**Kick-off: rail-mounted robotic welding station for H-beams**

Structural steel shops weld stiffeners into beams by hand, because every beam differs and teaching a robot takes longer than the welding. We need a catalogue product for them: a robotic welding station that runs on a rail along the beam and finds its seams without teaching. Plan for 120 a year.

**The work**
- The reference beam is an H 400 × 225 mm, 9 m long and 720 kg, with stiffeners every 500 mm. It lies with its web flat. An overhead crane loads and turns it.
- At least 7 m of its length must be weldable in one setting, out to the far flange.
- Welding is MIG, 350 A at 60 % duty, with 1.2 mm wire from 250 kg drums 500 mm across.
- The tool flange is ISO 9409-1-63-4-M6 and carries 6 kg.
- Moves between seams run at 0.6 m/s or more along the rail. The wire tip returns to a point within 0.3 mm.

**The site**
- Everything except the arm's swing fits a bay 10.5 × 5 m.
- The floor is an ordinary concrete slab, not level. Expect grinding dust and spatter.
- Supply is 380 V three-phase, 50 A, at most 30 kW.
- Customers add their own fence, gate and light curtain, which must plug in. Robot safety follows ISO 10218. The main switch must be out of the arm's reach.

**Delivery**
- The station travels in a 20-foot container, so no piece is longer than 5.8 m. The total with a full drum is at most 4 t.

**Cost**
- Parts and labour should stay below €70,000.

**Shop**
- We have sawing, sheet work, welding, turning, milling on 3 m tables, painting and assembly. Regular suppliers cover castings, forgings, gears, heat treatment, extrusions, mouldings, springs, rubber, electronics and automation parts.

---

## Seven metres of seam in a 10.5 m bay

The far flange sets the arm's reach, and the bay sets the track. I put the beam's centre 1,320 mm from the track's centre, so its far face is at 1,520 mm. The other load cases are:

- a full drum starting and stopping at speed
- the arm stretched sideways
- 350 A passing through a moving cable

| Choice | Taken | Loses |
|---|---|---|
| Rail | on the floor beside the beam | overhead: it would lie under the crane hook that loads the beam |
| Welder, cooler, drum, cabinet | on the carriage | on the floor: water, wire, feeder power and every motor lead would travel through the chain |
| Track frame | two box beams on nine sleepers | full 820 × 20 bed plate: 1,159 kg against 343 kg of sleepers, taking 3.5 t to 4.3 t |
| Torch cable | inside forearm and wrist | outside: it hangs into a 374 mm trough with a stiffener every 500 mm |

Carrying the plant costs 1,132 mm of deck. The track length adds up as 323 free + 2,108 decks + 6,450 travel + 119 free = 9,000 mm.

## A straight track on a crooked floor

The track splits at 5,000 mm for the container. Each sleeper stands on four M16 jack screws over anchored floor plates. The anchors pass through 40 mm holes in the sleepers, so tightening them leaves the level alone. The sleepers can drop 5 mm, until their M12 × 45 hold-down screws touch the slab, and rise 3; a survey of the slab must show whether other lengths are needed.

The carriage is estimated at 1,150 kg. Half its weight is 5.6 kN. The stretched arm adds 725 N m / 0.35 m = 2.1 kN, so the near rail carries 7.7 kN. Put on one point of a 1,075 mm span, that bends the 100 × 100 × 8 box by FL³/48EI = 0.23 mm. Half as many feet would give eight times that.

The cost aim rules out machining whole frames. On the track, only welded-on seat bars are milled, after welding and straightening, and rails and racks are pushed against a 3 mm land on them. The bars meet at 2,400 and 7,000 mm, so each module is milled in two settings on a 3 m table.

Eight size 30 blocks, rated 38.7 kN each, carry 1.4 kN on average and an estimated 3.7 kN under the stretched arm. Tongues 20 mm thick reach them through a slot under the covers, 5 mm clear above and 7 mm below, which keeps most spatter out.

## 350 A through a 96 mm bend

The chain holds twelve lines: five mains cores, three return cores, network, stop circuit, gas and air. A 150 mm bend would put its top at 543 mm, above the underside of the arm's seat at 520. At 96 mm it tops out at 436.

Cores rated for 7.5 diameters may then be 12.8 mm thick, so the return is three cores of 35 mm² at 12.5 mm. The load is 350 × √0.6 = 271 A, or 2.6 A/mm².

## An arm that reaches the far flange

The shoulder is 195 mm forward of J1 and 865 mm above the floor. Links of 620 and 1,030 mm, the second offset by 150, put the wrist centre 1,856 mm out. With the carriage at its left stop, the beam's far corner is √(555² + 1,520²) = 1,618 mm away. That leaves about 235 mm for leaning the torch.

The needs below use estimated link masses, a 6 kg tool and the arm stretched level. The tool's centre is 0.3 m beyond the wrist centre, and the wrist is bent for J4.

| Axis | Needs | Continuous rating | Limited by |
|---|---|---|---|
| Track | 1,150 kg × 1.5 m/s² = 1.7 kN | 2.8 kN | 9.5 N m motor, 10:1, 60 mm pinion, 88 % |
| J1 | 92 kg m² × 4 rad/s² = 368 N m | 430 | 4.8 N m × 112, 80 % efficient |
| J2 | 59 kg m × g = 579 N m | 920 | 9.5 N m × 121, 80 % |
| J3 | 21 kg m × g = 206 N m | 310 | 3.2 N m × 121, 80 % |
| J4 | 1.95 kg m × g = 19 N m | 54 | reducer |
| J5 | 1.95 kg m × g = 19 N m | 22 | reducer |
| J6 | 6 kg × g × 0.1 m = 6 N m | 14 | set just below the reducer's 15 |

J2's peak is 2,400 N m. Ten M10 screws on a 124 mm circle hold 10 × 40 kN × 0.15 × 0.062 m = 3,700 N m by friction, which asks for class 10.9 or better. The wrist's 3.4 kN prong bearing carries about 0.2 kN at rest, belt pull aside: 19 N m over 0.125 m, and half the weight.

To save cost, one 3 kW motor type serves track and J2, and one 150 W type serves J5 and J6.

## Cables through the joints

Ten leads and hoses rise through J1's 44 mm tube and fill about 30 % of it. The 30 mm torch cable shares J4's 48 mm bore with four 6 mm lines, then passes the 40 mm tool flange alone.

That bore keeps motors off the wrist axis. The J5 and J6 motors sit in the fork and drive by belts. J6's strain wave reducer comes last: 0.04 mm of tooth play at 30 mm radius, divided by 30, moves the wire tip about 0.005 mm.

A laser line camera beside the torch finds the seams. Its lead and air hose loop outside the wrist to allow J6 ±220°.

## What each family is made of

| Pieces | Material | Process and what it asks |
|---|---|---|
| Beams, sleepers, bogies, decks, riser | S235 | sawn or plasma cut; 5 mm stock on welded seats and tongues |
| Covers, skirts, cabinet, console | mostly DC01, 2–3 mm | laser and fold; no press tools to repay at 120 stations |
| Rack; pinion and gears | C45; 16MnCr5 | cut and induction hardened; hobbed and case hardened |
| Base, turret, upper arm | ductile iron | sand cast, one core each; 1.5° draft, 3 mm stock |
| Elbow, gear case, forearm tube, fork | A356 | sand cast; iron would weigh 2.6 times as much far from J2 |
| Forearm bell, wrist body | 6061-T6 | turned; milled in four set-ups |
| Spindle, trunnion, cross shaft | C45 | turned, running faces ground |
| Mast | S355 | 32 × 4 tube, bent |

Motors, reducers, rails, chain, welding plant, camera and controls are bought; only the FR4 brake board among the controls is made to our drawing.

## Stopping 1,150 kg

At 0.667 m/s the carriage holds 255 J. The motor at its 5.6 kN peak adds 280 J over the 50 mm buffer stroke. Two buffers at each end take 620 J.

Guards plug into four console sockets. A stop brakes all axes, then after 0.5 s removes drive torque, closes the brakes and drops two contactors in series. The console's near edge is 2,913 mm from the track's centre, and the wire tip reaches about 2,400.

## Building and servicing it

1. Level and splice the modules, then fit rails. Set each rack with a tooth gauge before the seat is reamed for its dowel.
2. Run the carriage freely, then ream and dowel the decks.
3. Join base, J1 reducer and turret on the bench, since their screws enter from below. Build the arm outward, threading the harness.
4. Add plant, trestles and console. Calibrate the tool and test the stops.

Each guide cover comes off alone. The control panel is wired on the bench and hangs on four studs. The wrist motors slide to release their belts. The mast overhangs the drum, so a fork truck with a drum grab brings the drum in from the aisle, lifted over the 175 mm cage.

## Check against the brief

| Target | Verdict |
|---|---|
| 120 a year | suits sand castings and folded sheet; capacity to be confirmed |
| 9 m, 720 kg beam | met: five trestles, 144 kg each on average; on only two, 1.8 kN per flange over 13 × 8 mm is 17 MPa |
| 7 m in one setting | met: over 7 m the far flange leaves at least 235 mm of reach; 8.0 m at full stretch |
| Bay 10.5 × 5 m | met: 9.4 × 4.1 m, cleaner overhang included |
| 6 kg on the ISO flange | met, with the load's centre within 0.3 m of J5 and 0.1 m of J6's axis |
| 350 A at 60 %, 250 kg drum | drum met: 500 mm in a 544 mm cage; duty to be tested, with a 500 A welder and torch |
| 0.6 m/s | met: 0.667 |
| 0.3 mm repeat; finding seams | to be tested |
| 380 V, 50 A, 30 kW | power met: about 13 welding + 10.5 drives + 1.5 other = 25 kW; that is 38 A at unity power factor, so 50 A needs 0.76 or better, which the suppliers must confirm |
| Dust and spatter | to be tested |
| ISO 10218, plug-in guards | sockets provided; 505 mm left between carriage and trestles; assessment to be done |
| Main switch out of reach | met: beyond 2,913 mm, wire tip about 2,400 |
| 5.8 m pieces, 4 t | met: 5.0 m; 3.5 t estimated, to be weighed |
| €70,000 | not costed; parts and labour must be priced before release; it shaped the milled seats, sheet work and shared motors |

Weak spots, of which I accept the first; the rest stay open:

- The last metre of a 9 m beam needs a second setting.
- The splice lies mid-span. One block at 3.7 kN puts 0.99 kN m, about 121 MPa, into a 64 × 12 fishplate. Two M8 screws a side hold only about 2 × 17 kN × 0.15 × 0.019 m = 0.1 kN m by friction, so it would slip. It needs a foot beneath it, or deeper plates with more screws, and then a slip test.
- J2 to J6 have no hard stops. The controller must keep the arm off chain, cleaner and plant, and its safety-rated limits must be validated at full speed and load.
- At J5's 137° the torch cable has an estimated 6 mm to spare. That must be measured on the real cable, and J5's range cut if it pulls.
- The arm's top speeds ask 3,560 rpm (J1) to 5,780 rpm (J6) of motors rated near 3,000, so speed and torque there must be confirmed, or the speeds lowered.

One I do not accept: trestles reaching 765 mm to both sides of the beam's centre would leave the passing carriage 1,320 − 765 − 460 = 95 mm. The fence must keep people out, but someone let in with the enabling switch could still be crushed there. So the trestles reach only 355 mm toward the track, which leaves 505 mm; ISO 13854 asks 500 for a body. They only stand on the floor, so their places must be marked on it, and the gap measured again whenever a beam has knocked them. Marks can't hold a 5 mm margin: the trestles still need floor stops, which aren't in the model yet. The crane then has 143 mm between the beam and the trestles' track end to set it down.

design.py (build123d, millimetres) builds the pieces and their assembly, and ends with product, the parts list, where each made piece names the folder of its shop programs. Its other words: bodies: what moves as one, the first standing still; joins: how the copies of a body hold; joints: a tree, each at 0 in the pose drawn; couples: gears, screws, belts and cables; cables: drawn only; order: each copy with the way it comes from, and how far; show: about six seconds of the product at work; stands: false if it is held, hung or bolted down; mounted: what a wall, door or bench holds; yearly: how many are made in a year; spec: the ratings, loads, sizes and flows of such a product; drives: what moves each axis; tools: tool points with their payload. Part 1 of 7:

FILE: design.py
"""Rail-mounted welding station: a 9 m floor track, a six-axis hollow-wrist arm with its welding plant, trestles and console."""
import contextlib
import functools
import itertools
import math
from bisect import bisect
from collections import defaultdict, namedtuple

from build123d import *


# ---------------------------------------------------------------- sizes: track (x along it from the left end, y = 0 between the beams)
TRACK_L, SPLICE_X, TRAVEL = 9000, 5000, (-1250, 5200)  # the travel is what the drawn drag chain and the carriage leave
SEAT_STOCK = 5  # milled off the faces that guides and arm stand on, after welding and straightening
SEAT_ENDS = (0, 2400, SPLICE_X, 7000, TRACK_L)  # two bars on a beam: the table takes 3 m, so a welded module is milled in two settings
PLATE, THIN_PLATE, SHEET, THICK_SHEET = 20, 12, 2, 3
BEAM, BEAM_WALL, BEAM_Y = 100, 8, 160
SEAT_W, SEAT_Y, SEAT_T, LAND = 120, 150, 20, 3  # the land is a rib that rail and rack are pushed against
RAIL_Y, RAIL_Z, RAIL_L, RAIL_W, RAIL_H, RAIL_PITCH, RAIL_END, RAIL_SINK = 175, 170, 3000, 28, 26, 80, 20, 12  # size 30 profile rail, ISO 12090
BLOCK_L, BLOCK_W, BLOCK_H, BLOCK_HOLES = 97, 60, 45, 40  # its square block
BEAM_Z = RAIL_Z - SEAT_T - BEAM
BEAM_SIDE = BEAM_Y + BEAM / 2
FOOT_XS = [200 + 1075 * k for k in range(9)]
FOOT_W, FOOT_END, FOOT_TOP, FOOT_BEVEL, FOOT_SCREW_Y = 300, 430, 115, 38, 300
SLEEPER_L, SLEEPER_Z, JACK_X, JACK_Y, ANCHOR_Y = 820, BEAM_Z - PLATE, 100, 355, 285
ANCHOR_WAY = 40  # an M16 anchor's washer, nut and socket pass the sleeper and bear on the floor plate
FISH_L, FISH_H, FISH_XS, FISH_DOWEL = 160, 64, (20, 58), 39
COVER_L, COVER_IN, COVER_OUT, COVER_TOP, COVER_GAP = 1000, 115, 258, 280, 1
CLAMP_L, CLAMP_W, CLAMP_Y, CLAMP_SCREW, CLAMP_ROWS = 100, 112, 192, 25, 60
CLAMP_XS = [CLAMP_L / 2, *range(COVER_L // 2, TRACK_L, COVER_L // 2), TRACK_L - CLAMP_L / 2]
BRACKET_T, BRACKET_WEB, BRACKET_TOE, BRACKET_SCREW_Y = 5, 138, 108, 117
STRIP_Z, STRIP_SCREW_Z, STRIP_XS = (140, 208), 160, (250, 750)
END_WING, END_WING_Z, END_TOP, END_SCREW_YS, END_WINDOW = 470, (16, 132), 292, (115, 190), ((270, 420), (55, 100))
BUFFER_Z, BUFFER_D, BUFFER_L, BUFFER_STROKE = 225, 33, 190, 50  # the tongues meet them 50 past the travel; a pair takes 620 J, the carriage has 255
BUFFER_POST = (30, 100)  # at the left end it stops the carriage before the chain is used up
RACK_M, RACK_TEETH, RACK_BAR, RACK_Y, RACK_X, RACKS, RACK_SCREW_Y = 2, 154, 25, -84, 890, 7, -98  # RACK_Y: the pitch line
RACK_L = RACK_TEETH * RACK_M * math.pi
RACK_SCREW_XS, RACK_DOWEL_X = [RACK_L * (k + 0.5) / 4 for k in range(4)], RACK_L / 2
RACK_GAP = 0.8  # between two racks' ends, so that the pitch across the joint can be set
TRAY_L, TRAY_Y, TRAY_W, TRAY_H, TROUGH_H, TRAY_X = 2245, 53, 106, 24, 70, 10  # where the chain's upper run glides, the trough's sides guide it
POST_H, POST_L, POST_WALL = 150, 70, 5
TROUGH_X = FOOT_XS[2] - 20  # the low first tray and the trough meet on a post, which carries both ends
TRAY_Z = BEAM_Z + POST_H
CHAIN_W, CHAIN_H, CHAIN_TOP, CHAIN_LOOP_X, CHAIN_FIXED_X, CHAIN_MOVING_X, CHAIN_HOOD = 94, 40, 436, 945, 4760, 1625, 240
CHAIN_GUIDE_X, CHAIN_GUIDE_YS, CHAIN_GUIDE_Z = 1200, (-70, 2), 430
WAY_D, WAY_BORE, WAY_PITCH = 32, 28, 38  # the holes that the supply passes, and the bore of their grommets
MAINS_CORE, RETURN_CORE = 7.5, 12.5  # sheathed single cores of 10 and 35 mm2 for drag chains, rated for 7.5 diameters; the chain bends them at 12.8 and 7.7

# ---------------------------------------------------------------- sizes: carriage
BOGIE_X, BOGIE, BOGIE_WALL, BOGIE_Y = (1580, 3670), (80, 60), 8, 335
BOGIE_SEAT_W, DECK_SKIM = 60, 1  # the milled bar on a bogie, and the depth of the lane that is milled for it under the decks
TONGUE_XS, TONGUE_L, TONGUE_Z = (1650, 2430, 2820, 3500), 120, RAIL_Z + BLOCK_H
BOGIE_Z = TONGUE_Z + SEAT_T
DECK_Z = BOGIE_Z + BOGIE[1] + SEAT_T + PLATE
ARM_DECK_X, ARM_DECK_Y, ARM_DECK_SCREWS, ARM_DECK_DOWELS = (1573, 2540), 375, (1650, 1690, 1730, 1970, 2010, 2050, 2480), (1790, 2440)
PLANT_DECK_X, PLANT_DECK_Y, PLANT_DECK_SCREWS, PLANT_DECK_DOWELS = (2549, 3681), 454, (2620, 3180, 3630), (2700, 3655)
SKIRT_H, SKIRT_RETURN, SKIRT_SCREW_END = 138, 75, 120
PINION_TEETH, DRIVE_X, GEARBOX_RATIO, GEARBOX_H, GEARBOX_BOLTS = 30, 2300, 10, 40, 144
DRIVE_Y = RACK_Y + PINION_TEETH * RACK_M / 2
SENSOR_XS, SENSOR_Y = (DRIVE_X - 140, DRIVE_X + 140), -96  # they sense the rack, and open where it ends, 20 past the travel
SENSOR_GAP, SENSOR_BARREL, SENSOR_FOOT_Z = 4, 70, 235
ARM_X, RISER_FOOT, RISER_TOP, COLUMN, COLUMN_H, GUSSET_Y, RISER_BOLTS = 1785, (420, 520), (400, 430), (200, 400), 165, 170, (360, 460)
ARM_Z = DECK_Z + PLATE + COLUMN_H + SEAT_T
GUARD_X, GUARD_W, GUARD_H, GUARD_SCREW_Y = 2052, 404, 192, 150
DUCT_X, DUCT_W, DUCT_YS = 2122, 80, (-365, -135)
OILER_AT, OILER_SCREWS = (2290, -235), 170
AIR_UNIT_AT, AIR_UNIT = (2150, 205), (44, 90, 100)
BOOM, BOOM_Y, BOOM_X, STALK_H, CLEANER_TILT, CLEANER_X = (60, 40), 134, 1110, 150, 35, 1145
WELDER_AT, WELDER_L, WELDER_W, COOLER_H, WELDER_H, WELDER_FEET = (2852, -238), 580, 280, 235, 372, (440, 310)
KERB_Y, KERB_L, KERB = -446, 600, 35
CABINET_AT, CABINET, CABINET_FEET = (2832, 190), (495, 500, 412), ((-210, 210), (-20, 200))
DRUM_AT, DRUM_D, DRUM_H, HOOD_H, CAGE_D, CAGE_H, CAGE_BAND = (3396, 141), 500, 585, 160, 550, 175, 35
MAST_AT, MAST_D, MAST_WALL, MAST_H, MAST_BEND, MAST_REACH, MAST_FOOT, MAST_BOLTS, BALANCER_Y = (3242, -219), 32, 4, 1635, 110, 360, 96, 66, 225

# ---------------------------------------------------------------- sizes: arm (X forward, Y toward the motors, Z up from its foot)
J2_AT, UPPER_L, ELBOW_RISE, FOREARM_L, FLANGE_L, FOREARM_DIP = (195, 0, 325), 620, 150, 1030, 100, 2.5
DRAFT, STOCK, BLEND = 1.5, 3, 3  # on the castings
FIT, WIDE_FIT, HUB_FIT = 0.04, 0.08, 0.02  # play of a pilot, of a large one, and of a keyed hub
RACE, BIG_RACE = 0.008, 0.012  # interference of a small bearing's inner ring (m5, with C3 clearance) and of a thin-section one's (k5); the outer rings slide in H7 bores
HUB_PRESS, TUBE_PRESS = 0.03, 0.08  # of a gear that is shrunk on over its key, and of the cable tubes
PIN_PRESS, PIN_PLAY, PIN_LAND = 0.02, 0.04, 0.2  # of a diamond pin: its shank's interference, its head's play, and the width of its lands in diameters
LEAD_IN, RING_LEAD_IN = 0.5, 1  # width of the 30 degree chamfer on a fitted bore, and on one that an O-ring enters
BASE_FOOT_H, BASE_BOLTS, BASE_BODY, BASE_H, BASE_WALL, BASE_BOX, J1_Z = 20, (330, 372), 320, 135, 12, (255, 304), 60
TURRET_D, TURRET_TOP, J1_PAD_Z, J1_MOTOR_ANGLE, TURRET_SCREW_PHASE = 352, 179, 186, 140, 5
J1_STOP_R, J1_STOP, J1_DOG_W = 200, (32, 26), 20  # the turret's dog meets the stop 2.5 degrees past each end of the range
J1_M, J1_TEETH, J1_GEAR_Z, J1_GEAR_W, J1_GEAR_PCD, J1_HUB, TUBE_D = 2, (76, 22), 136, 18, 76, 62, 52
END_SCREWS = {22: 8, 19: 6}  # the tapped centre of a shaft's end, DIN 332
HUBS = {22: (44, 14, 6, 8), 19: (36, 12, 5, 6), 14: (28, 10, 4, 5)}  # of the pinions, by shaft: diameter, length, set screw and its length
J2_FACE, J2_MOTOR_Y, J3_FACE, J3_MOTOR_Y, ARM_FLANGE, PILOT_DEPTH = -80, 6, -85, 12, 20, 4
UPPER_MID, UPPER_WALL, UPPER_CAP_Z, UPPER_LID_Z, UPPER_LID_AT, UPPER_LID = -126, 8, -169, -84, (360, -30), (100, 104)
UPPER_SLOTS, UPPER_CAPS = ((205, -14), (490, -28)), ((0, 196, 156), (UPPER_L, 138, 104))  # caps: place, outside, opening
UPPER_ROWS = [(x, back, front, -166, -87, 5, UPPER_MID) for x, back, front in
              ((-118, -118, 118), (10, -118, 116), (90, -112, 94), (190, -106, 54), (330, -102, 40), (470, -95, 42), (560, -87, 70), (612, -83, 82), (702, -82, 82))]
ELBOW_R, ELBOW_MID, ELBOW_PAD_Z, CASE_X, CASE_L, CASE_R, CASE_EAR = 84, -14, 90, 170, 70, 93, 30
CASE_SCREWS, CASE_DOWELS = ((-60, -86), (-28, -102), (4, -106), (-60, -132), (4, -132)), ((-60, -109), (-28, -132))  # from the J4 axis
CASE_PAD_T, CASE_PAD_YS, CASE_PAD_ZS = 30, (-75, 19), (3, 78)
FEEDER, FEEDER_X, FEEDER_SCREWS, SHELF_T, SHELF_SCREWS = (224, 124, 116), -74, (170, 142), 6, (-32, 0, 32)
J4_M, J4_TEETH, J4_MOTOR_ANGLE, J4_GEAR_W = 1.5, (70, 30), -37, 14
TORCH_CABLE, J4_WAY = 30, 48  # the made-up torch cable, and the bore that it shares with four leads; its slim end is threaded from the feeder to the torch
BELL_X, BELL_D, BELL_BORE, BELL_WEB, TUBE_X, TUBE_PCD, TUBE_FLANGE = 265, 160, 112, 10, 325, 132, 14
FORK_X, FORK_Y, FORK_WEB, FORK_GAP, FORK_BOX_X, FORK_RIM = -455, 95, 68, 59.5, -228, 9  # from the wrist centre
FORK_WALL_X = -282  # the motor box ends here, under its roof, so that the torch cable can bow up or down
FORK_SIDE = [(0, 0, 47), (-120, 443, -400), (FORK_X + 12, 50, 12), (FORK_X + 12, -40, 12), (-190, -632, -600)]
FORK_BOLTS, FORK_DOWELS = [(y, z) for y in (-61, 61) for z in (-34, 42)], ((-61, 4), (61, 4))
BELT_PITCH, BELT_W, BELT_Y, WRIST_MOTOR_Z, MOTOR_PLATE_T, MOTOR_PLATE_SCREW = 3, 9, 87, 20, 4, 33  # HTD 3M
BELT_SLACK, BELT_TAKE_UP, MOTOR_WINDOW, FINGER_ROOM = 5, 2, 43, 18  # a motor slides in to let its belt over the flanges, and out to tighten it
J5_BELT, J6_BELT = (24, 24, 237), (22, 40, 287)  # teeth of the wheel, the motor's pulley and the belt
WRIST_D, WRIST_TOP, WRIST_END, CHEEK_R, CHEEK_YS = 115, -35, -63, 30, (-47.5, 27)
J6_M, J6_TEETH, J6_GEAR_Z, MITRE_TEETH, TRUNNION_Y, TRUNNION_PCD = 0.8, (75, 25), (-58.5, -50.5), 16, (55, 78), 29
LAY_Y = J6_M * sum(J6_TEETH) / 2
TOOL_D, TOOL_PCD, TOOL_BORE = 80, 63, 40  # tool flange ISO 9409-1-63-4-M6, with its 6 H7 pin hole; its 40 H7 pilot runs right through
MOUNT_T, SENSOR_L, SENSOR_PCD, SENSOR_PILOT, NECK_D, NECK_L, NECK_BEND, NECK_R, NOZZLE_L = 12, 135, 72, 40, 24, 150, 45, 80, 112
SENSOR_PHASE = 22.5  # its screws lie between the flange's
CAMERA, CAMERA_AT, CAMERA_TILT = (74, 108, 118), (146, 0, -215), 28

# Servo motors with standard flanges: frame, pilot, bolt circle, screw, shaft, its length, body length; watts, N m, grams
Servo = namedtuple("Servo", "name frame pilot pcd screw shaft reach length watts torque grams")
SERVO_130 = Servo("Servo 130", 130, 110, 145, 8, 22, 55, 170, 3000, 9.5, 8400)
SERVO_100 = Servo("Servo 100", 100, 95, 115, 8, 19, 50, 172, 1500, 4.8, 5600)
SERVO_80 = Servo("Servo 80", 80, 70, 90, 6, 19, 35, 150, 1000, 3.2, 3600)
SERVO_60 = Servo("Servo 60", 60, 50, 70, 5, 14, 30, 124, 400, 1.27, 1700)
SERVO_40 = Servo("Servo 40", 40, 30, 46, 4, 8, 25, 110, 150, 0.48, 750)
# Reducers: outside, its width, pilot, its length, case screws (circle, count, size), output face, output screws, ratio, grams
Reducer = namedtuple("Reducer", "name od width pilot spigot case face output ratio grams")
J1_UNIT = Reducer("J1 reducer", 222, 20, 182, 12, (204, 16, 8), 140, (114, 8, 10), 32.5, 14600)
J2_UNIT = Reducer("J2 reducer", 228, 47, 170, 10, (206, 12, 8), 156, (124, 10, 10), 121, 13900)
J3_UNIT = Reducer("J3 reducer", 160, 37, 120, 8, (143, 10, 6), 104, (76, 8, 8), 121, 6300)
J4_UNIT = Reducer("J4 reducer", 147, 11, 115, 32.5, (132, 12, 5), 102, (86, 12, 5), 30, 4300)
J5_UNIT = Reducer("J5 reducer", 78, 8, 60, 8, (69, 8, 3), 52, (32, 4, 5), 80, 520)
J6_UNIT = Reducer("J6 reducer", 110, 22, 72, 3, (97, 6, 4), 80, (66, 8, 4), 30, 1150)
# Diamond pins: the head's diameter and length, the shank's diameter and length. The thicker end lies in a blind hole, so that the step shuts it in
Pin = namedtuple("Pin", "name d head shank depth")
JOINT_PIN, WRIST_PIN = Pin("Joint diamond pin", 8, 16, 6, 16), Pin("Wrist diamond pin", 4, 8, 3, 8)
BASE_PIN, FLANGE_PIN, CAMERA_PIN = Pin("Base diamond pin", 12, 16, 14, 13), Pin("Flange diamond pin", 6, 10, 8, 11), Pin("Camera diamond pin", 4, 8, 5, 8)
J1_SEAL, J4_SEAL, J6_SEAL = (50, 65, 8), (58, 72, 8), (45, 52, 4)  # lip seals on the two cable tubes and the tool spindle: bore, outside, width
SEAL_NOSES, NOSE_L = {45: 41.5, 50: 46.5, 58: 54}, 4  # the cone that leads each shaft into its lip, DIN 3760 / ISO 6194: its small diameter, by shaft, and its length
SEAL_GAP = 8  # from a cycloidal reducer's output face to its case
CORD, GROOVE = 2, (1.6, 2.7)  # of the O-rings on the reducers' pilots: squeezed 20%, in a groove filled to 73%

# ---------------------------------------------------------------- sizes: trestles, workpiece, console
TRESTLE_XS, TRESTLE_Y, TRESTLE_L, TRESTLE_W, TRESTLE_H, TRESTLE_WEB, TRESTLE_END_H = range(500, TRACK_L, 2000), -1525, 1096, 200, 300, 8, 450  # off the beam's centre, to leave a body 500 beside the passing carriage
WORK_X, WORK_Y, WORK_W, WORK_H, WORK_FLANGE, STIFFENER_XS = -20, -1320, 400, 225, 13, range(410, 8500, 500)
CONSOLE_AT, PLINTH, PEDESTAL, DESK = (207, -3272), (650, 560, 62), (700, 620, 433), (1000, 718, 190)
DESK_Z = PLINTH[2] + PEDESTAL[2]
LEDGE, LEDGE_H, LEDGE_TRIM_L, CHEEK_W, CHEEK_ARC, CHEEK_POST, CHEEK_RAIL = 64, 66, 630, 46, 2200, 40, 8
PANEL_X, PANEL_W, PANEL_Y, PANEL_L, PANEL_TILT, SCREEN = -142, 540, -68, 320, 22, (440, 268)
DOOR_W, DOOR_Z, HINGE_ZS = 290, (165, 470), (215, 420)
FLAP, FLAP_Z = (600, 130), DESK_Z + 88
BOARD, BOARD_T, BOARD_PLUG_Y, BOARD_INLET_X, STANDOFF_H = (160, 80), 1.6, 26, -72, 10
BOARD_CHANNEL_XS = range(-44, 65, 18)  # track, J1 to J6

STEEL, SHEET_STEEL, ALLOY, CAST_ALLOY, IRON = "mild steel S235", "steel DC01", "aluminium 6061-T6", "aluminium A356", "ductile iron"
GEAR_STEEL, SHAFT_STEEL, STRONG_STEEL = "case-hardening steel 16MnCr5", "steel C45", "structural steel S355"
DARK, GREEN_GREY, ORANGE, YELLOW, BEIGE = "#2b2d2e paint", "#4d5856 paint", "#f2401c paint", "#e6e21e paint", "#dcd6c8 paint"
PALE, MAUVE, SLATE, SILVER, AMBER, RED, BLACK = "#dcdcdc paint", "#a39a94 paint", "#474956 paint", "#c4c4c6 paint", "#d98a2b paint", "#d40f14 paint", "#1b1b1d paint"

# ================================================================ features that the pieces are built from
X, Y, Z, O = Vector(1, 0, 0), Vector(0, 1, 0), Vector(0, 0, 1), Vector(0, 0, 0)
ADD, CUT = Mode.ADD, Mode.SUBTRACT
PITCH = {3: 0.5, 4: 0.7, 5: 0.8, 6: 1, 8: 1.25, 10: 1.5, 12: 1.75, 16: 2}
CLEAR = {3: 3.4, 4: 4.5, 5: 5.5, 6: 6.6, 8: 9, 10: 11, 12: 13.5, 16: 17.5}
HEAD = {3: 5.5, 4: 7, 5: 8.5, 6: 10, 8: 13, 10: 16, 12: 18, 16: 24}
SINK = {3: 6.5, 4: 8, 5: 10, 6: 11, 8: 15, 10: 18}
WASHER_T, CLINCH_HOLE = 1.6, 5.4
Drilled = namedtuple("Drilled", "at out d depth kind")  # kind: plain, tapped, reamed, matched (reamed with its mate at assembly) or sunk (a counterbore)
Seat = namedtuple("Seat", "at out d rise free boss fit lead", defaults=[0])
Flat = namedtuple("Flat", "at out size rise r")
PIECES, MAKERS, FEATURES, _open = {}, {}, {}, []


def piece(name, **entry):
    """Registers a piece's function, and keeps the holes and machined faces that it lists."""
    def register(build):
        @functools.cache
        def make():
            _open.append(FEATURES.setdefault(name, []))
            part = build()
            _open.pop()
            return part
        make.piece, PIECES[name], MAKERS[name] = name, entry, make
        return make
    return register


def made(name, material, finish, **more):
    return piece(name, **{"folder": name.lower().replace(" ", "_"), "material": material, "finish": finish, **more})


def bought(name, sold_as, finish, grams, material="steel", **more):
    return piece(name, bought=sold_as, finish=finish, grams=round(grams, 1 if grams < 1 else None), material=material, **more)


def facing(at, out):
    out = Vector(out).normalized()
    return Plane(Vector(at), x_dir=Y - out * out.Y if abs(out.X) > 0.95 else X - out * out.X, z_dir=out)


def across(axis, level):
    """The sketch plane square to an axis, with (y, z), (x, z) or (x, y) as its coordinates."""
    return Plane(axis * level, x_dir=Y if axis == X else X, z_dir=-Y if axis == Y else axis)


def grid(xs, ys, zs):
    return [Vector(p) for p in itertools.product(*(v if hasattr(v, "__iter__") else [v] for v in (xs, ys, zs)))]


def pair(span, middle=0):
    return middle - span / 2, middle + span / 2


def polar(r, degrees):
    return r * math.cos(math.radians(degrees)), r * math.sin(math.radians(degrees))


def circle(at, out, pcd, count, phase=0):
    return [facing(at, out).from_local_coords(polar(pcd / 2, phase + 360 * k / count)) for k in range(count)]


def shifted(spots, by):
    return [p + by for p in spots]


def wrapped(circles, grow=0):
    """Edges of the outline that runs anticlockwise round circles (x, y, r); r < 0 is a hollow, 0 a sharp corner."""
    circles, runs, edges = [(x, y, r + grow) for x, y, r in circles], [], []
    for (x0, y0, r0), (x1, y1, r1) in zip(circles, circles[1:] + circles[:1]):
        way = math.atan2(y1 - y0, x1 - x0) - math.asin((r1 - r0) / math.hypot(x1 - x0, y1 - y0))
        side = Vector(math.sin(way), -math.cos(way))
        runs.append((Vector(x0, y0) + side * r0, Vector(x1, y1) + side * r1))
    for (a, b), (c, _) in zip(runs, runs[1:] + runs[:1]):
        edges.append(Edge.make_line(a, b))
        if (c - b).length > 1e-6:
            edges.append(Edge.make_tangent_arc(b, (b - a).normalized(), c))
    return edges


def cornered(points):
    """Edges of a polygon whose corners (x, y) or (x, y, r) are sharp or rounded."""
    spots, ends, edges = [Vector(p[0], p[1]) for p in points], [], []
    for k, (here, p) in enumerate(zip(spots, points)):
        back, on = (spots[k - 1] - here).normalized(), (spots[(k + 1) % len(spots)] - here).normalized()
        cut = p[2] / math.tan(math.radians(back.get_angle(on)) / 2) if len(p) > 2 else 0
        ends.append((here + back * cut, -back, here + on * cut))
    for (a, way, b), (c, _, _) in zip(ends, ends[1:] + ends[:1]):
        if (b - a).length > 1e-6:
            edges.append(Edge.make_tangent_arc(a, way, b))
        if (c - b).length > 1e-6:
            edges.append(Edge.make_line(b, c))
    return edges


def rectangle(xs, ys, r=0):
    return [(xs[0], ys[0], r), (xs[1], ys[0], r), (xs[1], ys[1], r), (xs[0], ys[1], r)]


def corners(xs, ys, r):
    """A rounded rectangle as circles to wrap."""
    return rectangle((xs[0] + r, xs[1] - r), (ys[0] + r, ys[1] - r), r)


def mirrored(half):
    return half + [(-p[0], *p[1:]) for p in half[::-1]]


def prism(axis, outline, start, end, mode=ADD):
    """A sketch (corner points, or edges) extruded along an axis."""
    edges = outline if isinstance(outline[0], Edge) else cornered(outline)
    extrude(across(axis, start) * Face(Wire(edges)), amount=end - start, dir=axis, mode=mode)


def block(xs, ys, zs, mode=ADD, r=0):
    prism(Z, rectangle(xs, ys, r), *zs, mode)


def rod(spots, way, d, length, mode=ADD):
    with Locations(*[facing(p, way) for p in (spots if isinstance(spots, list) else [spots])]):
        Cylinder(d / 2, length, align=(Align.CENTER, Align.CENTER, Align.MIN), mode=mode)


def turned(profile, at=O, way=Z, mode=ADD):
    """A half section of (diameter, height) corners, revolved."""
    half = Plane.XZ * Face(Wire(cornered([(p[0] / 2, *p[1:]) for p in profile])))
    revolve(facing(at, way) * half, Axis(Vector(at), way), mode=mode)


def sleeve(inside, outside, start, end, at=O, way=Z, mode=ADD):
    turned([(inside, start), (outside, start), (outside, end), (inside, end)], at, way, mode)


def folded(axis, path, t, start, end):
    """Sheet bent along a path, with its thickness on the left and an inside radius of one thickness."""
    spots = [Vector(p) for p in path]
    lefts = [Z.cross((b - a).normalized()) for a, b in zip(spots, spots[1:])]
    near, far = [path[0]], [tuple(spots[0] + lefts[0] * t)[:2]]
    for p, a, b in zip(spots[1:-1], lefts, lefts[1:]):
        q, left = p + (a + b) * (t / (1 + a.dot(b))), a.cross(b).Z > 0
        near.append((p.X, p.Y, 2 * t if left else t))
        far.append((q.X, q.Y, t if left else 2 * t))
    prism(axis, near + [path[-1], tuple(spots[-1] + lefts[-1] * t)[:2]] + far[::-1], start, end)


def drafted(axis, circles, parting, *ends, edge=0, mode=ADD):
    """A wrapped outline that narrows by the draft from the parting to each end, where its edge is rounded."""
    for end in ends:
        length, way = abs(end - parting), math.copysign(1, end - parting)
        steps = [(0, 0), (length - edge, 0)] + [(length - edge + edge * s, edge * (1 - c)) for c, s in (polar(1, a) for a in (30, 60, 90)) if edge]
        loft([across(axis, parting + way * h) * Face(Wire(wrapped(circles, -h * math.tan(math.radians(DRAFT)) - less))) for h, less in steps], ruled=True, mode=mode)


def boss(at, way, d, length, edge=0, mode=ADD):
    """A round boss, or pocket, of diameter d at its foot, with draft."""
    turned([(0, 0), (d, 0), (d - 2 * length * math.tan(math.radians(DRAFT)), length, edge), (0, length)], at, way, mode)


def blend(part, xs, ys, zs):
    """Fillets the hollow corners that lie within a box."""
    def hollow(edge):
        a, b = (face.normal_at(edge @ 0.5) for face in part.faces() if edge in face.edges())
        return a.dot(b) < 0.8 and part.is_inside(edge @ 0.5 + (a - b).normalized() * 0.3)
    within = lambda q: all(low <= v <= high for v, (low, high) in zip(q, (xs, ys, zs)))
    fillet([e for e in part.edges() if all(within(e @ s) for s in (0, 0.5, 1)) and sum(e in face.edges() for face in part.faces()) == 2 and hollow(e)], BLEND)


def flare(circles, level, r):
    """A fillet round the foot of an upright wall."""
    loft([across(Z, level + r * (1 - s)) * Face(Wire(wrapped(circles, r * (1 - c) - 0.3))) for c, s in (polar(1, a) for a in (90, 65, 40, 15))], ruled=True)


def drill(spots, out, d, depth, kind="plain"):
    rod(spots, -out, d, depth, CUT)
    _open[-1].extend(Drilled(p, out, d, depth, kind) for p in spots)


def tap(spots, out, size, depth):
    drill(spots, out, size, depth, "tapped")


def clear(spots, out, size, depth, sunk=0):
    """Clearance holes for a screw size, counterbored if sunk."""
    drill(spots, out, CLEAR[size], depth)
    if sunk:
        drill(spots, out, SINK[size], sunk, "sunk")


def seat(at, out, d, rise, free=0, boss=0, fit=False, lead=0):
    """A round face or bore that is machined down to at; free: the hole already there; boss: a spigot left standing; lead: a chamfer at its mouth."""
    sleeve(boss, d, 0, rise, at, out, CUT)
    if lead:
        turned([(0, rise), (d + 2 * lead, rise), (d, rise - lead / math.tan(math.radians(30))), (0, rise - lead / math.tan(math.radians(30)))], at, out, CUT)
    _open[-1].append(Seat(Vector(at), out, d, rise, free, boss, fit, lead))


def bore(at, out, d, rise, free=0, lead=LEAD_IN):
    """An H7 bore with a lead-in."""
    seat(at, out, d, rise, free, fit=True, lead=lead)


def flat(at, out, size, rise, r=10.5):
    """An oblong face or pocket that is machined down to at."""
    extrude(facing(at, out) * Face(Wire(cornered(rectangle(pair(size[0]), pair(size[1]), r)))), amount=rise, dir=out, mode=CUT)
    _open[-1].append(Flat(Vector(at), out, size, rise, r))


def grease_holes(spots, out, depth):
    """Ways into a gear room, to fill and to vent it; M6 screws close them."""
    drill(spots, out, 5, depth)
    tap(spots, out, 6, 13)


def pair_holes(spots, out, size, depth):
    """The seats of a round dowel, depth deep, and of the diamond pin that goes with it."""
    drill(spots[:1], out, size.d, depth, "reamed")
    drill(spots[1:], out, size.shank, size.depth + 1, "reamed")


def zero_mark(at, out, depth=4):
    """A dimple that lines up with its fellow across the joint when the arm stands square; the encoders are set by these"""
    drill([Vector(at)], out, 3, depth)


def backlash(module):
    """What each gear of a pair is thinned by."""
    return 0.025 * module


def teeth(module, count, start, end):
    """An involute spur gear of 20 degrees, with a tooth on +X."""
    pitch, angle = module * count / 2, math.radians(20)
    base, tip, root = pitch * math.cos(angle), pitch + module, pitch - 1.25 * module
    involute = lambda a: math.tan(a) - a
    thick = module * math.pi / 2 - backlash(module)
    half = lambda r: math.degrees(thick / (2 * pitch) + involute(angle) - involute(math.acos(min(base / r, 1))))
    low, edges = max(base, root), []
    for k in range(count):
        at = lambda r, side, k=k: Vector(polar(r, 360 * k / count + side * half(r)))
        edges += [Edge.make_three_point_arc(at(low, s), at((low + tip) / 2, s), at(tip, s)) for s in (-1, 1)]
        edges += [Edge.make_line(at(root, s), at(low, s)) for s in (-1, 1) if low > root]
        edges += [Edge.make_line(at(tip, -1), at(tip, 1)), Edge.make_line(at(root, 1), at(root, -1, k + 1))]
    prism(Z, edges, start, end)


def key_size(shaft):
    """DIN 6885, and a low key on the hollow 51 shaft: the key's width, and how far it stands out from the axis."""
    width, over = {8: (2, 0.8), 14: (5, 2), 19: (6, 2.5), 22: (6, 2.5), 51: (3, 0.8)}[shaft]
    return width, shaft / 2 + over


def keyed_bore(shaft, start, end, tight=0):
    width, top = key_size(shaft)
    rod(Z * start, Z, shaft - tight, end - start, CUT)
    block((0, top + 0.3), pair(width), (start, end), CUT)


def pinion(module, count, length, shaft, shrunk=False):
    """Its teeth stand on z = 0; unless it is shrunk on, the hub below has a set screw over the key."""
    d, hub = HUBS[shaft][:2]
    with BuildPart() as p:
        teeth(module, count, 0, length)
        turned([(0, 0), (d, 0), (d, 0.5 - hub), (d - 1, -hub), (0, -hub)])
        keyed_bore(shaft, -hub, length, HUB_PRESS if shrunk else -HUB_FIT)
        if not shrunk:
            tap([Vector(d / 2, 0, -hub / 2)], X, HUBS[shaft][2], d / 2 - key_size(shaft)[1] - 0.3)
    return p.part


def shaft_key(shaft, start, end):
    width, top = key_size(shaft)
    block((shaft / 2 - 2, top), pair(width), (start, end))


FLAT = 0.4  # depth of the flat on a small shaft


def d_bore(shaft, start, end):
    high = math.sqrt(FLAT * (shaft - FLAT))
    top, low = Vector(shaft / 2 - FLAT, high), Vector(shaft / 2 - FLAT, -high)
    prism(Z, [Edge.make_three_point_arc(top, (-shaft / 2, 0), low), Edge.make_line(low, top)], start, end, CUT)


def shaft_flat(shaft, start, end):
    block((shaft / 2 - FLAT, shaft), pair(shaft), (start, end), CUT)


def section(x, y0, y1, z0, z1, n, mid):
    """A full, rounded outline across X whose halves lean in from mid by the draft."""
    y, half, edges = (y0 + y1) / 2, (y1 - y0) / 2, []
    for high in (z1 - mid, z0 - mid):
        lean = min(math.tan(math.radians(2 * DRAFT)) * abs(high), 0.6 * half)
        turns = [k * math.pi / 400 for k in range(401)]
        rise = [abs(math.sin(t)) ** (2 / n) if 0 < k < 400 else 0 for k, t in enumerate(turns)]
        fine = [Vector(x, y + (half - lean * r) * math.copysign(abs(math.cos(t)) ** (2 / n), math.cos(t)), mid + high * r) for t, r in zip(turns, rise)]
        run = [0, *itertools.accumulate((b - a).length for a, b in zip(fine, fine[1:]))]
        spots = [(bisect(run, s := run[-1] * k / 12) - 1, s) for k in range(1, 12)]
        points = [fine[0], *(fine[i] + (fine[i + 1] - fine[i]) * ((s - run[i]) / (run[i + 1] - run[i])) for i, s in spots), fine[-1]]
        ways = [Vector(0, -lean, way * high).normalized() * (run[-1] / 12) for way in (1, -1)]
        edges.append(Edge.make_spline(points, ways, parameters=list(range(13)), scale=False))
    return Wire(edges)


def barrel_end(row, depth):
    """Rows that close a link's end round its joint."""
    x, y0, y1, z0, z1, n, mid = row
    y, out = (y0 + y1) / 2, []
    for f in (0.12, 0.2, 0.3, 0.4, 0.5, 0.6, 0.7, 0.8, 0.87, 0.93, 0.97, 0.99, 1):
        g = 1 - (1 - f) ** 4 * 1.3
        out.append((x + depth * (1 - math.sqrt(1 - f * f)), y + (y0 - y) * f, y + (y1 - y) * f, mid + (z0 - mid) * g, mid + (z1 - mid) * g, n, mid))
    return out


def even(rows, count):
    """Rows at even steps, on curves that pass through the given ones and never overshoot them."""
    steps = [math.hypot(b[0] - a[0], max(abs(v - u) for u, v in zip(a[1:5], b[1:5]))) for a, b in zip(rows, rows[1:])]
    rates = [[(v - u) / h for u, v in zip(a, b)] for a, b, h in zip(rows, rows[1:], steps)]
    slopes = [rates[0], *([2 * p * q / (p + q) if p * q > 0 else 0 for p, q in zip(a, b)] for a, b in zip(rates, rates[1:])), rates[-1]]
    for i in range(count):
        s, k = i * sum(steps) / (count - 1), 0
        while k < len(steps) - 1 and s > steps[k]:
            s, k = s - steps[k], k + 1
        t, h = s / steps[k], steps[k]
        yield [(1 + 2 * t) * (1 - t) ** 2 * a + t * (1 - t) ** 2 * h * p + t * t * (3 - 2 * t) * b + t * t * (t - 1) * h * q
               for a, b, p, q in zip(rows[k], rows[k + 1], slopes[k], slopes[k + 1])]


def sculpted(rows, wall=0, barrels=None, count=40):
    """A smooth link through rows (x, y0, y1, z0, z1, fullness, parting); with a wall, the room inside it."""
    rows = [(x, y0 + wall, y1 - wall, z0 + wall, z1 - wall, n, mid) for x, y0, y1, z0, z1, n, mid in rows]
    if barrels:
        first, last = (rows[0][0] + wall, *rows[0][1:]), (rows[-1][0] - wall, *rows[-1][1:])
        rows = barrel_end(first, barrels[0] - wall) + rows[1:-1] + barrel_end(last, wall - barrels[1])[::-1]
    return Solid.make_loft([section(*row) for row in even(rows, count)])


# ================================================================ standard parts
def screw(standard, size, length):
    with BuildPart() as p:
        lead = min(0.12 * size, 0.6)
        shank = [(0, -length), (size - 2 * lead, -length), (size, lead - length), (size, 0)]
        if standard == "ISO4017":
            turned(shank + [(0, 0)])
            prism(Z, [polar(HEAD[size] / math.sqrt(3), 60 * k) for k in range(6)], 0, 0.625 * size)
        elif standard == "ISO4026":
            turned(shank + [(0, 0)])
            prism(Z, [polar(size / 2 / math.sqrt(3), 60 * k) for k in range(6)], -0.4 * size, 0, CUT)
        else:
            d, h = (HEAD[size], size) if standard == "ISO4762" else ({4: 7.6, 5: 9.5, 6: 10.5}[size], 0.55 * size)
            turned(shank + ([(d, 0), (d, 0.9 * h), (0.9 * d, h)] if standard == "ISO4762" else [(d, 0), (d, 0.15 * h), (0.85 * d, 0.55 * h), (0.5 * d, h)]) + [(0, h)])
            key = {3: 2.5, 4: 3, 5: 4, 6: 5, 8: 6, 10: 8, 12: 10, 16: 14}[size] if standard == "ISO4762" else {4: 2.5, 5: 3, 6: 4}[size]
            prism(Z, [polar(key / math.sqrt(3), 60 * k) for k in range(6)], 0.45 * h, h, CUT)
    return p.part


def ring(inside, outside, start, end):
    with BuildPart() as p:
        sleeve(inside, outside, start, end)
    return p.part


def bearing(name, sold_as, bore, outside, width):
    """A ball bearing standing on z = 0, as its two rings."""
    split, grams = bore + 0.325 * (outside - bore), 0.0045 * (outside ** 2 - bore ** 2) * width
    bought(f"{name} inner ring", sold_as, "bright steel", max(0.3 * grams, 1), "bearing steel")(lambda: ring(bore, split, 0, width))
    bought(f"{name} outer ring", sold_as, "bright steel", max(0.7 * grams, 1), "bearing steel")(lambda: ring(split + 0.1, outside, 0, width))


bearing("Bearing 696", "BEARING 696", 6, 15, 5)
bearing("Bearing 688", "BEARING 688", 8, 16, 5)
bearing("Bearing 40", "thin section bearing 40 x 52 x 7, radial, sealed on both sides, 3.4 kN", 40, 52, 7)


def dowel(name, d, length):
    @piece(name, bought=f"ISO2338 {d}x{length}")
    def make_dowel():
        with BuildPart() as p:
            end = d / 10
            turned([(0, 0), (d - 2 * end, 0), (d, end), (d, length - end), (d - 2 * end, length), (0, length)])
        return p.part


for name, *size in (("Small dowel", 4, 16), ("Dowel", 6, 20), ("Tool dowel", 6, 24), ("Joint dowel", 8, 32), ("Base dowel", 12, 32)):
    dowel(name, *size)


def diamond_pin(size):
    """Its shank is pressed in below z = 0. Its head bears on two lands and gives 0.1 either way along X, where a pilot or a round dowel locates"""
    name, d, head, shank, depth = size

    @bought(name, f"stepped diamond locating pin, hardened, head {d} x {head}, press-fit shank {shank} x {depth}", "bright steel", 0.004 * d * d * head + 0.006 * shank * shank * depth)
    def make_diamond_pin():
        with BuildPart() as p:
            end, fast, free = d / 8, shank + PIN_PRESS, d - PIN_PLAY
            turned([(0, -depth), (0.8 * shank, -depth), (fast, 0.1 * shank - depth), (fast, 0), (free, 0), (free, head - 2 * end), (d - 2 * end, head), (0, head)])
            for side in (-1, 1):
                land = side * PIN_LAND * d / 2
                prism(Z, [(land, d / 2), (side * d / 3, 0), (land, -d / 2), (side * d, -d / 2), (side * d, d / 2)], 0, head, CUT)
        return p.part


for size in (JOINT_PIN, WRIST_PIN, BASE_PIN, FLANGE_PIN, CAMERA_PIN):
    diamond_pin(size)


def lip_seal(name, inside, outside, width):
    """Its back lies on z = -width, and it is open toward +z."""
    @bought(name, f"shaft seal {inside} x {outside} x {width}, NBR", "black rubber", outside * width / 30, "rubber NBR")
    def make_lip_seal():
        with BuildPart() as p:
            wall, web = (outside - inside) / 5, width / 4
            turned([(inside, -width), (outside, -width), (outside, 0), (outside - wall, 0), (outside - wall, web - width), (inside + wall, web - width), (inside + wall, -web), (inside, -web)])
        return p.part


for name, size in (("Tube seal", J1_SEAL), ("Forearm seal", J4_SEAL), ("Spindle seal", J6_SEAL)):
    lip_seal(name, *size)


def hole_plug(name, d):
    @bought(name, f"ribbed plug for a {d} hole", "black plastic", 0.2, "LDPE")
    def make_hole_plug():
        with BuildPart() as p:
            turned([(0, 1), (d + 2.5, 1), (d + 2.5, 0), (d + 0.08, 0), (d + 0.08, -2.5), (d - 0.6, -3), (0, -3)])
        return p.part


KEY_HOLE, HOLD_HOLE = 7.5, 9
hole_plug("Key hole plug", KEY_HOLE)
hole_plug("Fork plug", HOLD_HOLE)


@piece("Washer M8", bought="ISO7089 M8", finish="zinc steel")
def make_washer_m8():
    return ring(8.4, 16, 0, WASHER_T)


@piece("Lock nut M6", bought="ISO7040 M6", finish="zinc steel")
def make_lock_nut_m6():
    with BuildPart() as p:
        prism(Z, [polar(10 / math.sqrt(3), 60 * k) for k in range(6)], 0, 5.2)
        turned([(0, 5.2), (9.4, 5.2), (8, 7), (0, 7)])
        rod(O, Z, 6, 7, CUT)
    return p.part


@piece("Clinch nut", bought="CLINCH M4", finish="zinc steel")
def make_clinch_nut():
    with BuildPart() as p:
        turned([(4, -0.9), (CLINCH_HOLE, -0.9), (CLINCH_HOLE, 0), (7.9, 0), (7.9, 2), (4, 2)])
    return p.part


@bought("Earth stud", "earthing weld stud M6 x 12 with a 14 flange, steel 4.8, copper plated", "copper", 4, STEEL,
        threads=[{"male": True, "d": 6, "pitch": PITCH[6], "from": [0, 0, 2], "to": [0, 0, 12]}])
def make_earth_stud():
    with BuildPart() as p:
        turned([(0, 0), (14, 0), (14, 1), (6, 1), (6, 11.5), (5, 12), (0, 12)])
    return p.part


def ring_terminal(name, size, barrel, length):
    """It lies on a stud's flange; gives the point where its lead goes in."""
    end = Vector(length, 0, 1 + barrel / 2)

    @bought(name, f"crimp ring terminal M6, {size} mm2", "tin", barrel ** 2 / 16, "copper")
    def make_lug():
        with BuildPart() as p:
            prism(Z, wrapped([(0, 0, 5.5), (11, 0, barrel / 3)]), 1, 2)
            rod(end, -X, barrel, length - 9)
            rod(O, Z, 6.4, 3, CUT)
        return p.part
    return end


LUG_ENDS = {name: ring_terminal(name, *sizes) for name, *sizes in (("Earth lug", "4-6", 6, 21), ("Main earth lug", "10", 8, 24))}


def grommet(name, hole, wall, bore):
    """It is pushed down into a wall that stands on z = 0."""
    @bought(name, f"push-in rubber grommet for a {hole} hole in a wall of {wall}, bore {bore}", "black rubber", hole * (wall + 5) / 50, "rubber NBR")
    def make_grommet():
        with BuildPart() as p:
            turned([(bore, -3), (hole, -3), (hole + 2, -1), (hole + 2, 0), (hole, 0), (hole, wall), (hole + 4, wall), (hole + 4, wall + 2.5, 1), (bore, wall + 2.5)])
        return p.part


def oblong_grommet(name, size, r, wall, holes=()):
    """Likewise, for an oblong opening: it lines the edge, or is split and grips a lead in each of its holes (x, d)."""
    kind = f"split rubber cable seal with {len(holes)} gripping holes" if holes else "rubber edge grommet"

    @bought(name, f"{kind} for an opening {size[0]} x {size[1]} in a wall of {wall}", "black rubber", 25, "rubber NBR")
    def make_grommet():
        with BuildPart() as p:
            for grow, zs in ((1, (-2, 0)), (0, (0, wall)), (2, (wall, wall + 2.5))):
                block(pair(size[0] + 2 * grow), pair(size[1] + 2 * grow), zs, r=r + grow)
            for x, d in holes:
                rod(Vector(x, 0, -2), Z, d, wall + 4.5, CUT)
            if not holes:
                block(pair(size[0] - 4), pair(size[1] - 4), (-2, wall + 2.5), CUT, r=r - 2)
        return p.part


def o_ring_groove(pilot, z):
    sleeve(pilot - 2 * GROOVE[0], pilot + 1, *pair(GROOVE[1], z), mode=CUT)


def o_ring(u, sold_as, z):
    """The ring that a reducer brings along on its pilot."""
    @bought(f"{u.name} O-ring", sold_as, "black rubber", u.pilot / 80, "rubber NBR")
    def make_o_ring():
        with BuildPart() as p:
            with Locations(Z * z):
                Torus(u.pilot / 2 - GROOVE[0] + CORD / 2, CORD / 2)
        return p.part


def servo_holes(s, at=O, out=Z):
    return circle(at, out, s.pcd, 2 if s.frame < 50 else 4, 45)


def servo_flange(s):
    return round(s.frame / 10)


def servo_socket(s):
    """Where the motor's plug ends, in its own coordinates."""
    return Vector(0, s.frame * (0.5 if s.frame < 50 else 0.62), -0.88 * s.length)


def servo(s):
    """An AC servo motor, its flange on z = 0 and its shaft along +z: stator, rotor, brake and encoder."""
    sold_as = f"AC servo motor {s.frame} frame, {s.watts} W, {s.torque} N m, with 24 V holding brake, 23 bit absolute encoder and shaft seal"
    half, stack, back, flange = pair(s.frame), -0.56 * s.length, -0.76 * s.length, servo_flange(s)

    def shell(start, end):
        block(half, half, (start, end), r=0.12 * s.frame)
        rod(circle(Z * start, Z, s.pcd + 0.1 * s.frame, 4, 45), Z, HEAD[s.screw] + 1 + 0.1 * s.frame, end - start, CUT)

    @bought(f"{s.name} stator", sold_as, BLACK, 0.5 * s.grams)
    def make_stator():
        with BuildPart() as p:
            shell(stack, -flange)
            block(half, half, (-flange, 0), r=0.08 * s.frame)
            turned([(0, 0), (s.pilot - FIT, 0), (s.pilot - FIT, 2), (s.pilot - 1, 2.5), (0, 2.5)])
            turned([(0, stack), (0.55 * s.frame, stack), (0.55 * s.frame, -2 * flange), (s.shaft + 2.1, -2 * flange), (s.shaft + 2.1, 3), (0, 3)], mode=CUT)
            clear(servo_holes(s), Z, s.screw, flange)
        return p.part

    @bought(f"{s.name} rotor", sold_as, "bright steel", 0.25 * s.grams)
    def make_rotor():
        with BuildPart() as p:
            core, journal = 0.55 * s.frame - 1, s.shaft + 2
            turned([(0, back), (journal, back), (journal, stack + 1), (core, stack + 1), (core, -2 * flange - 0.1), (journal, -2 * flange - 0.1),
                    (journal, 3), (s.shaft, 3), (s.shaft, s.reach - 0.5), (s.shaft - 1, s.reach), (0, s.reach)])
            shaft_key(s.shaft, 0.28 * s.reach, s.reach - 1)
            if s.shaft in END_SCREWS:
                tap([Z * s.reach], Z, END_SCREWS[s.shaft], 19)
        return p.part

    @bought(f"{s.name} brake", sold_as, "#77787c paint", 0.2 * s.grams)
    def make_brake():
        with BuildPart() as p:
            shell(back, stack)
            rod(Z * back, Z, s.shaft + 2.1, stack - back, CUT)
        return p.part

    @bought(f"{s.name} encoder", sold_as, SILVER, 0.05 * s.grams, "aluminium")
    def make_encoder():
        with BuildPart() as p:
            cap, socket = 0.72 * s.frame, servo_socket(s)
            turned([(cap - 6, back), (cap, back), (cap, -s.length, 0.06 * s.frame), (0, -s.length), (0, back - 1), (cap - 6, back - 1)])
            rod(socket, -Y, 0.2 * s.length * min(s.frame / 100, 0.9), socket.Y - cap / 2 + 3)
        return p.part


for motor in (SERVO_130, SERVO_100, SERVO_80, SERVO_60, SERVO_40):
    servo(motor)

# ================================================================ track
def rail_xs():
    return [start + x for start in range(0, TRACK_L, RAIL_L) for x in range(RAIL_END, RAIL_L, RAIL_PITCH)]


def rack_starts():
    """The racks follow each other on one pitch, set so that a gap faces the pinion."""
    step = RACK_M * math.pi
    first = DRIVE_X - round((DRIVE_X - RACK_X) / step) * step
    return [first + k * RACK_L for k in range(RACKS)]


def box_section(axis, size, wall, start, end, centre=(0, 0)):
    xs, ys = pair(size[0], centre[0]), pair(size[1], centre[1])
    prism(axis, rectangle(xs, ys, 2 * wall), start, end)
    prism(axis, rectangle((xs[0] + wall, xs[1] - wall), (ys[0] + wall, ys[1] - wall), wall), start, end, CUT)


def tube_plug(name, size, wall):
    """It closes a box section whose end lies on z = 0."""
    @bought(name, f"ribbed end plug for box section {size[0]} x {size[1]} x {wall}", "black plastic", size[0] * size[1] / 160, "LDPE")
    def make_plug():
        with BuildPart() as p:
            block(pair(size[0]), pair(size[1]), (0, 3), r=2 * wall)
            block(pair(size[0] - 2 * wall + 0.04), pair(size[1] - 2 * wall + 0.04), (-12, 0), r=wall + 0.02)
            block(pair(size[0] - 2 * wall - 5), pair(size[1] - 2 * wall - 5), (-12, 0), CUT, r=wall / 2)
        return p.part


tube_plug("Bogie plug", BOGIE, BOGIE_WALL)
tube_plug("Post plug", (BEAM, POST_H), POST_WALL)
tube_plug("Boom plug", BOOM, 4)
tube_plug("Trim plug", (40, 20), 2)

def beam(length):
    with BuildPart() as p:
        box_section(X, (BEAM, BEAM), BEAM_WALL, 0, length)
        tap(grid([*FISH_XS, *(length - x for x in FISH_XS)], -BEAM / 2, 0), -Y, 8, BEAM_WALL)
        drill(grid((FISH_DOWEL, length - FISH_DOWEL), -BEAM / 2, 0), -Y, 6, BEAM_WALL, "reamed")
    return p.part


@made("Long beam", STEEL, DARK)
def make_long_beam():
    return beam(SPLICE_X)


@made("Short beam", STEEL, DARK)
def make_short_beam():
    return beam(TRACK_L - SPLICE_X)


def seat_bar(k, side):
    """The milled bar on a beam: the rail and, on the near side, the rack lie against its land, and the cover brackets stand on it."""
    start, end = SEAT_ENDS[k:k + 2]
    within = lambda xs: [x - start for x in xs if start < x < end]
    inner, outer = pair(SEAT_W + 24, SEAT_Y)
    shoulder, rack_back = RAIL_Y - RAIL_W / 2, RACK_BAR - RACK_M - RACK_Y
    with BuildPart() as p:
        block((0, end - start), pair(SEAT_W, side * SEAT_Y), (-SEAT_T, SEAT_STOCK))
        for near, far, z in [(inner, shoulder + 2, LAND), (shoulder, outer, 0)] + [(inner, rack_back, 0)] * (side < 0):
            flat(Vector((end - start) / 2, side * (near + far) / 2, z), Z, (end - start + 30, far - near), SEAT_STOCK - z)
        tap(grid(within(rail_xs()), side * RAIL_Y, 0), Z, 8, 16)
        tap(grid(within(x + d for x in CLAMP_XS for d in pair(2 * CLAMP_SCREW)), side * BRACKET_SCREW_Y, LAND), Z, 6, 15)
        tap(grid(within(x + d for x in range(0, TRACK_L, COVER_L) for d in STRIP_XS), side * BEAM_SIDE, STRIP_SCREW_Z - RAIL_Z), Y * side, 5, 13)
        if start == 0 or end == TRACK_L:
            tap(grid(end - start if start else 0, [side * y for y in END_SCREW_YS], -SEAT_T / 2), X if start else -X, 8, 18)
        if side < 0:
            tap(grid(within(x + d for x in rack_starts() for d in RACK_SCREW_XS), RACK_SCREW_Y, 0), Z, 6, 16)
            drill(grid(within(x + RACK_DOWEL_X for x in rack_starts()), RACK_SCREW_Y, 0), Z, 8, 13, "matched")
    return p.part


@made("Long rack seat", STEEL, DARK)
def make_long_rack_seat():
    return seat_bar(0, -1)


@made("Long rack seat B", STEEL, DARK)
def make_long_rack_seat_b():
    return seat_bar(1, -1)


@made("Short rack seat", STEEL, DARK)
def make_short_rack_seat():
    return seat_bar(2, -1)


@made("Short rack seat B", STEEL, DARK)
def make_short_rack_seat_b():
    return seat_bar(3, -1)


@made("Long rail seat", STEEL, DARK)
def make_long_rail_seat():
    return seat_bar(0, 1)


@made("Long rail seat B", STEEL, DARK)
def make_long_rail_seat_b():
    return seat_bar(1, 1)


@made("Short rail seat", STEEL, DARK)
def make_short_rail_seat():
    return seat_bar(2, 1)


@made("Short rail seat B", STEEL, DARK)
def make_short_rail_seat_b():
    return seat_bar(3, 1)


@made("Sleeper", STEEL, DARK)
def make_sleeper():
    with BuildPart() as p:
        width = FOOT_W - 2 * SHEET
        block(pair(width), pair(SLEEPER_L), (0, PLATE), r=10)
        tap(grid(pair(2 * JACK_X), pair(2 * JACK_Y), PLATE), Z, 16, PLATE)
        clear(grid(0, pair(2 * JACK_Y), PLATE), Z, 12, PLATE)
        rod(grid(pair(2 * JACK_X), pair(2 * ANCHOR_Y), 0), Z, ANCHOR_WAY, PLATE, CUT)  # for the floor anchors
        for side in (-1, 1):
            tap(grid(side * width / 2, pair(2 * FOOT_SCREW_Y), PLATE / 2), X * side, 5, 13)
    return p.part


@made("Floor plate", STEEL, DARK)
def make_floor_plate():
    with BuildPart() as p:
        block(pair(FOOT_W - 30), (ANCHOR_Y - 35, SLEEPER_L / 2), (0, PLATE), r=10)
        tap(grid(0, JACK_Y, PLATE), Z, 12, PLATE)
        drill(grid(pair(2 * JACK_X), ANCHOR_Y, PLATE), Z, 18, PLATE)
    return p.part


@made("Foot cover", SHEET_STEEL, GREEN_GREY)
def make_foot_cover():
    with BuildPart() as p:
        back, knee, (left, right), hem = BEAM_SIDE + 2, FOOT_END - FOOT_BEVEL, pair(FOOT_W), 24
        folded(X, [(FOOT_END, 12), (FOOT_END, FOOT_TOP - FOOT_BEVEL), (knee, FOOT_TOP), (back, FOOT_TOP)], SHEET, left + 3 * SHEET, right - 3 * SHEET)
        folded(Y, [(right, hem), (right, FOOT_TOP), (left, FOOT_TOP), (left, hem)], SHEET, back, knee - 3 * SHEET)
        cheek = [(back, hem), (FOOT_END - 3, hem), (FOOT_END - 3, FOOT_TOP - FOOT_BEVEL - 2), (knee + 5, FOOT_TOP - 10), (back, FOOT_TOP - 10)]
        for side in (-1, 1):
            prism(X, cheek, *sorted((side * right, side * (right - SHEET))))
            clear(grid(side * right, FOOT_SCREW_Y, SLEEPER_Z + PLATE / 2), X * side, 5, SHEET)
    return p.part


def fish_xs():
    return [side * x for x in FISH_XS for side in (-1, 1)]


@made("Fishplate", STEEL, DARK)
def make_fishplate():
    with BuildPart() as p:
        block(pair(FISH_L), pair(FISH_H), (0, THIN_PLATE), r=6)
        clear(grid(fish_xs(), 0, THIN_PLATE), Z, 8, THIN_PLATE)
        drill(grid(pair(2 * FISH_DOWEL), 0, THIN_PLATE), Z, 6, THIN_PLATE, "reamed")
    return p.part


END_HOLES, BUFFER_HOLES = grid(THIN_PLATE, [s * y for y in END_SCREW_YS for s in (-1, 1)], RAIL_Z - SEAT_T / 2), grid(THIN_PLATE, pair(2 * RAIL_Y), BUFFER_Z)


def end_plate(*notch):
    half = [(END_WING, END_WING_Z[0]), (END_WING, END_WING_Z[1], 8), (COVER_OUT + 22, 196, 10), (COVER_OUT + 4, END_TOP, 8), *notch]
    prism(X, mirrored(half), 0, THIN_PLATE)
    for side in (-1, 1):
        prism(X, rectangle(sorted(side * y for y in END_WINDOW[0]), END_WINDOW[1], 10), 0, THIN_PLATE, CUT)
    clear(END_HOLES, X, 8, THIN_PLATE)


@made("End plate", STEEL, BLACK)
def make_end_plate():
    with BuildPart() as p:
        end_plate((COVER_IN - 6, END_TOP, 8), (COVER_IN - 16, 205, 10))
        clear(BUFFER_HOLES, X, 12, THIN_PLATE)
    return p.part


@made("Right end plate", STEEL, BLACK)
def make_right_end_plate():
    with BuildPart() as p:
        end_plate()
        tap(BUFFER_HOLES, X, 12, THIN_PLATE)
    return p.part


ABSORBER, BUFFER_BODY = f"hydraulic shock absorber {BUFFER_D} x {BUFFER_L}, stroke {BUFFER_STROKE}, 310 J, self-compensating, with M12 stud", BUFFER_L - BUFFER_STROKE - 14


@bought("Buffer", ABSORBER, "blackened steel", 520, threads=[{"male": True, "d": 12, "pitch": PITCH[12], "from": [0, 0, 0], "to": [0, 0, -THIN_PLATE]}])
def make_buffer():
    with BuildPart() as p:
        turned([(0, -THIN_PLATE), (11, -THIN_PLATE), (12, 0.5 - THIN_PLATE), (12, 0), (BUFFER_D, 0), (BUFFER_D, BUFFER_BODY), (10, BUFFER_BODY), (10, 40), (0, 40)])
        for side in (-1, 1):  # spanner flats
            block(pair(BUFFER_D), pair(4, side * 17), (0, 16), CUT)
    return p.part


@bought("Buffer rod", ABSORBER, "chrome", 110)
def make_buffer_rod():
    with BuildPart() as p:
        head = BUFFER_BODY + BUFFER_STROKE
        turned([(0, 40 + BUFFER_STROKE), (10, 40 + BUFFER_STROKE), (10, head), (25, head), (25, BUFFER_L, 2), (0, BUFFER_L)])
    return p.part


@made("Buffer post", STEEL, BLACK)
def make_buffer_post():
    with BuildPart() as p:
        rod(O, Z, *BUFFER_POST)
        tap([O], -Z, 12, 24)
        tap([Z * BUFFER_POST[1]], Z, 12, 20)
    return p.part


def rail_section(play=0):
    w, waist = RAIL_W / 2 + play, 10.25 + play
    return mirrored([(w, 0), (w, 9 + play), (waist, 13 + play), (waist, 16 - play), (w, 20 - play), (w, RAIL_H - 2), (w - 2, RAIL_H + play)])


GUIDE = "profile rail 30, 3000 long, with square self-lubricating blocks, 38.7 kN"


@bought("Guide rail", GUIDE, "ground steel", 13400, "bearing steel")
def make_guide_rail():
    with BuildPart() as p:
        prism(X, rail_section(), 0, RAIL_L)
        holes = grid(range(RAIL_END, RAIL_L, RAIL_PITCH), 0, RAIL_H)
        clear(holes, Z, 8, RAIL_H)
        drill(holes, Z, 14, RAIL_SINK, "sunk")
    return p.part


@bought("Guide block", GUIDE, "ground steel", 880, "bearing steel")
def make_guide_block():
    with BuildPart() as p:
        block(pair(70), pair(BLOCK_W), (6, BLOCK_H))
        block(pair(BLOCK_L), pair(BLOCK_W - 2), (6, BLOCK_H - 2))  # end caps with scrapers
        prism(X, rail_section(0.05), *pair(BLOCK_L), CUT)
        tap(grid(pair(BLOCK_HOLES), pair(BLOCK_HOLES), BLOCK_H), Z, 8, 10)
    return p.part


@made("Rack", SHAFT_STEEL, "blackened steel")
def make_rack():
    """Its pitch line is y = 0, and it ends just short of the middle of a gap."""
    step, slope, back = RACK_M * math.pi, math.tan(math.radians(20)), RACK_M - RACK_BAR
    half, root, (start, end) = step / 4 - backlash(RACK_M) / 2, -1.25 * RACK_M, pair(RACK_L - RACK_GAP, RACK_L / 2)
    tooth = [(side * (half - y * slope), y) for side, y in ((-1, root), (-1, RACK_M), (1, RACK_M), (1, root))]
    with BuildPart() as p:
        prism(Z, [(end, root), (end, back), (start, back), (start, root)] + [((k + 0.5) * step + x, y) for k in range(RACK_TEETH) for x, y in tooth], 0, RACK_BAR)
        clear(grid(RACK_SCREW_XS, RACK_SCREW_Y - RACK_Y, RACK_BAR), Z, 6, RACK_BAR, sunk=7)
        drill(grid(RACK_DOWEL_X, RACK_SCREW_Y - RACK_Y, RACK_BAR), Z, 8, RACK_BAR, "reamed")
    return p.part


CLAMP_YS = pair(CLAMP_ROWS, CLAMP_Y)
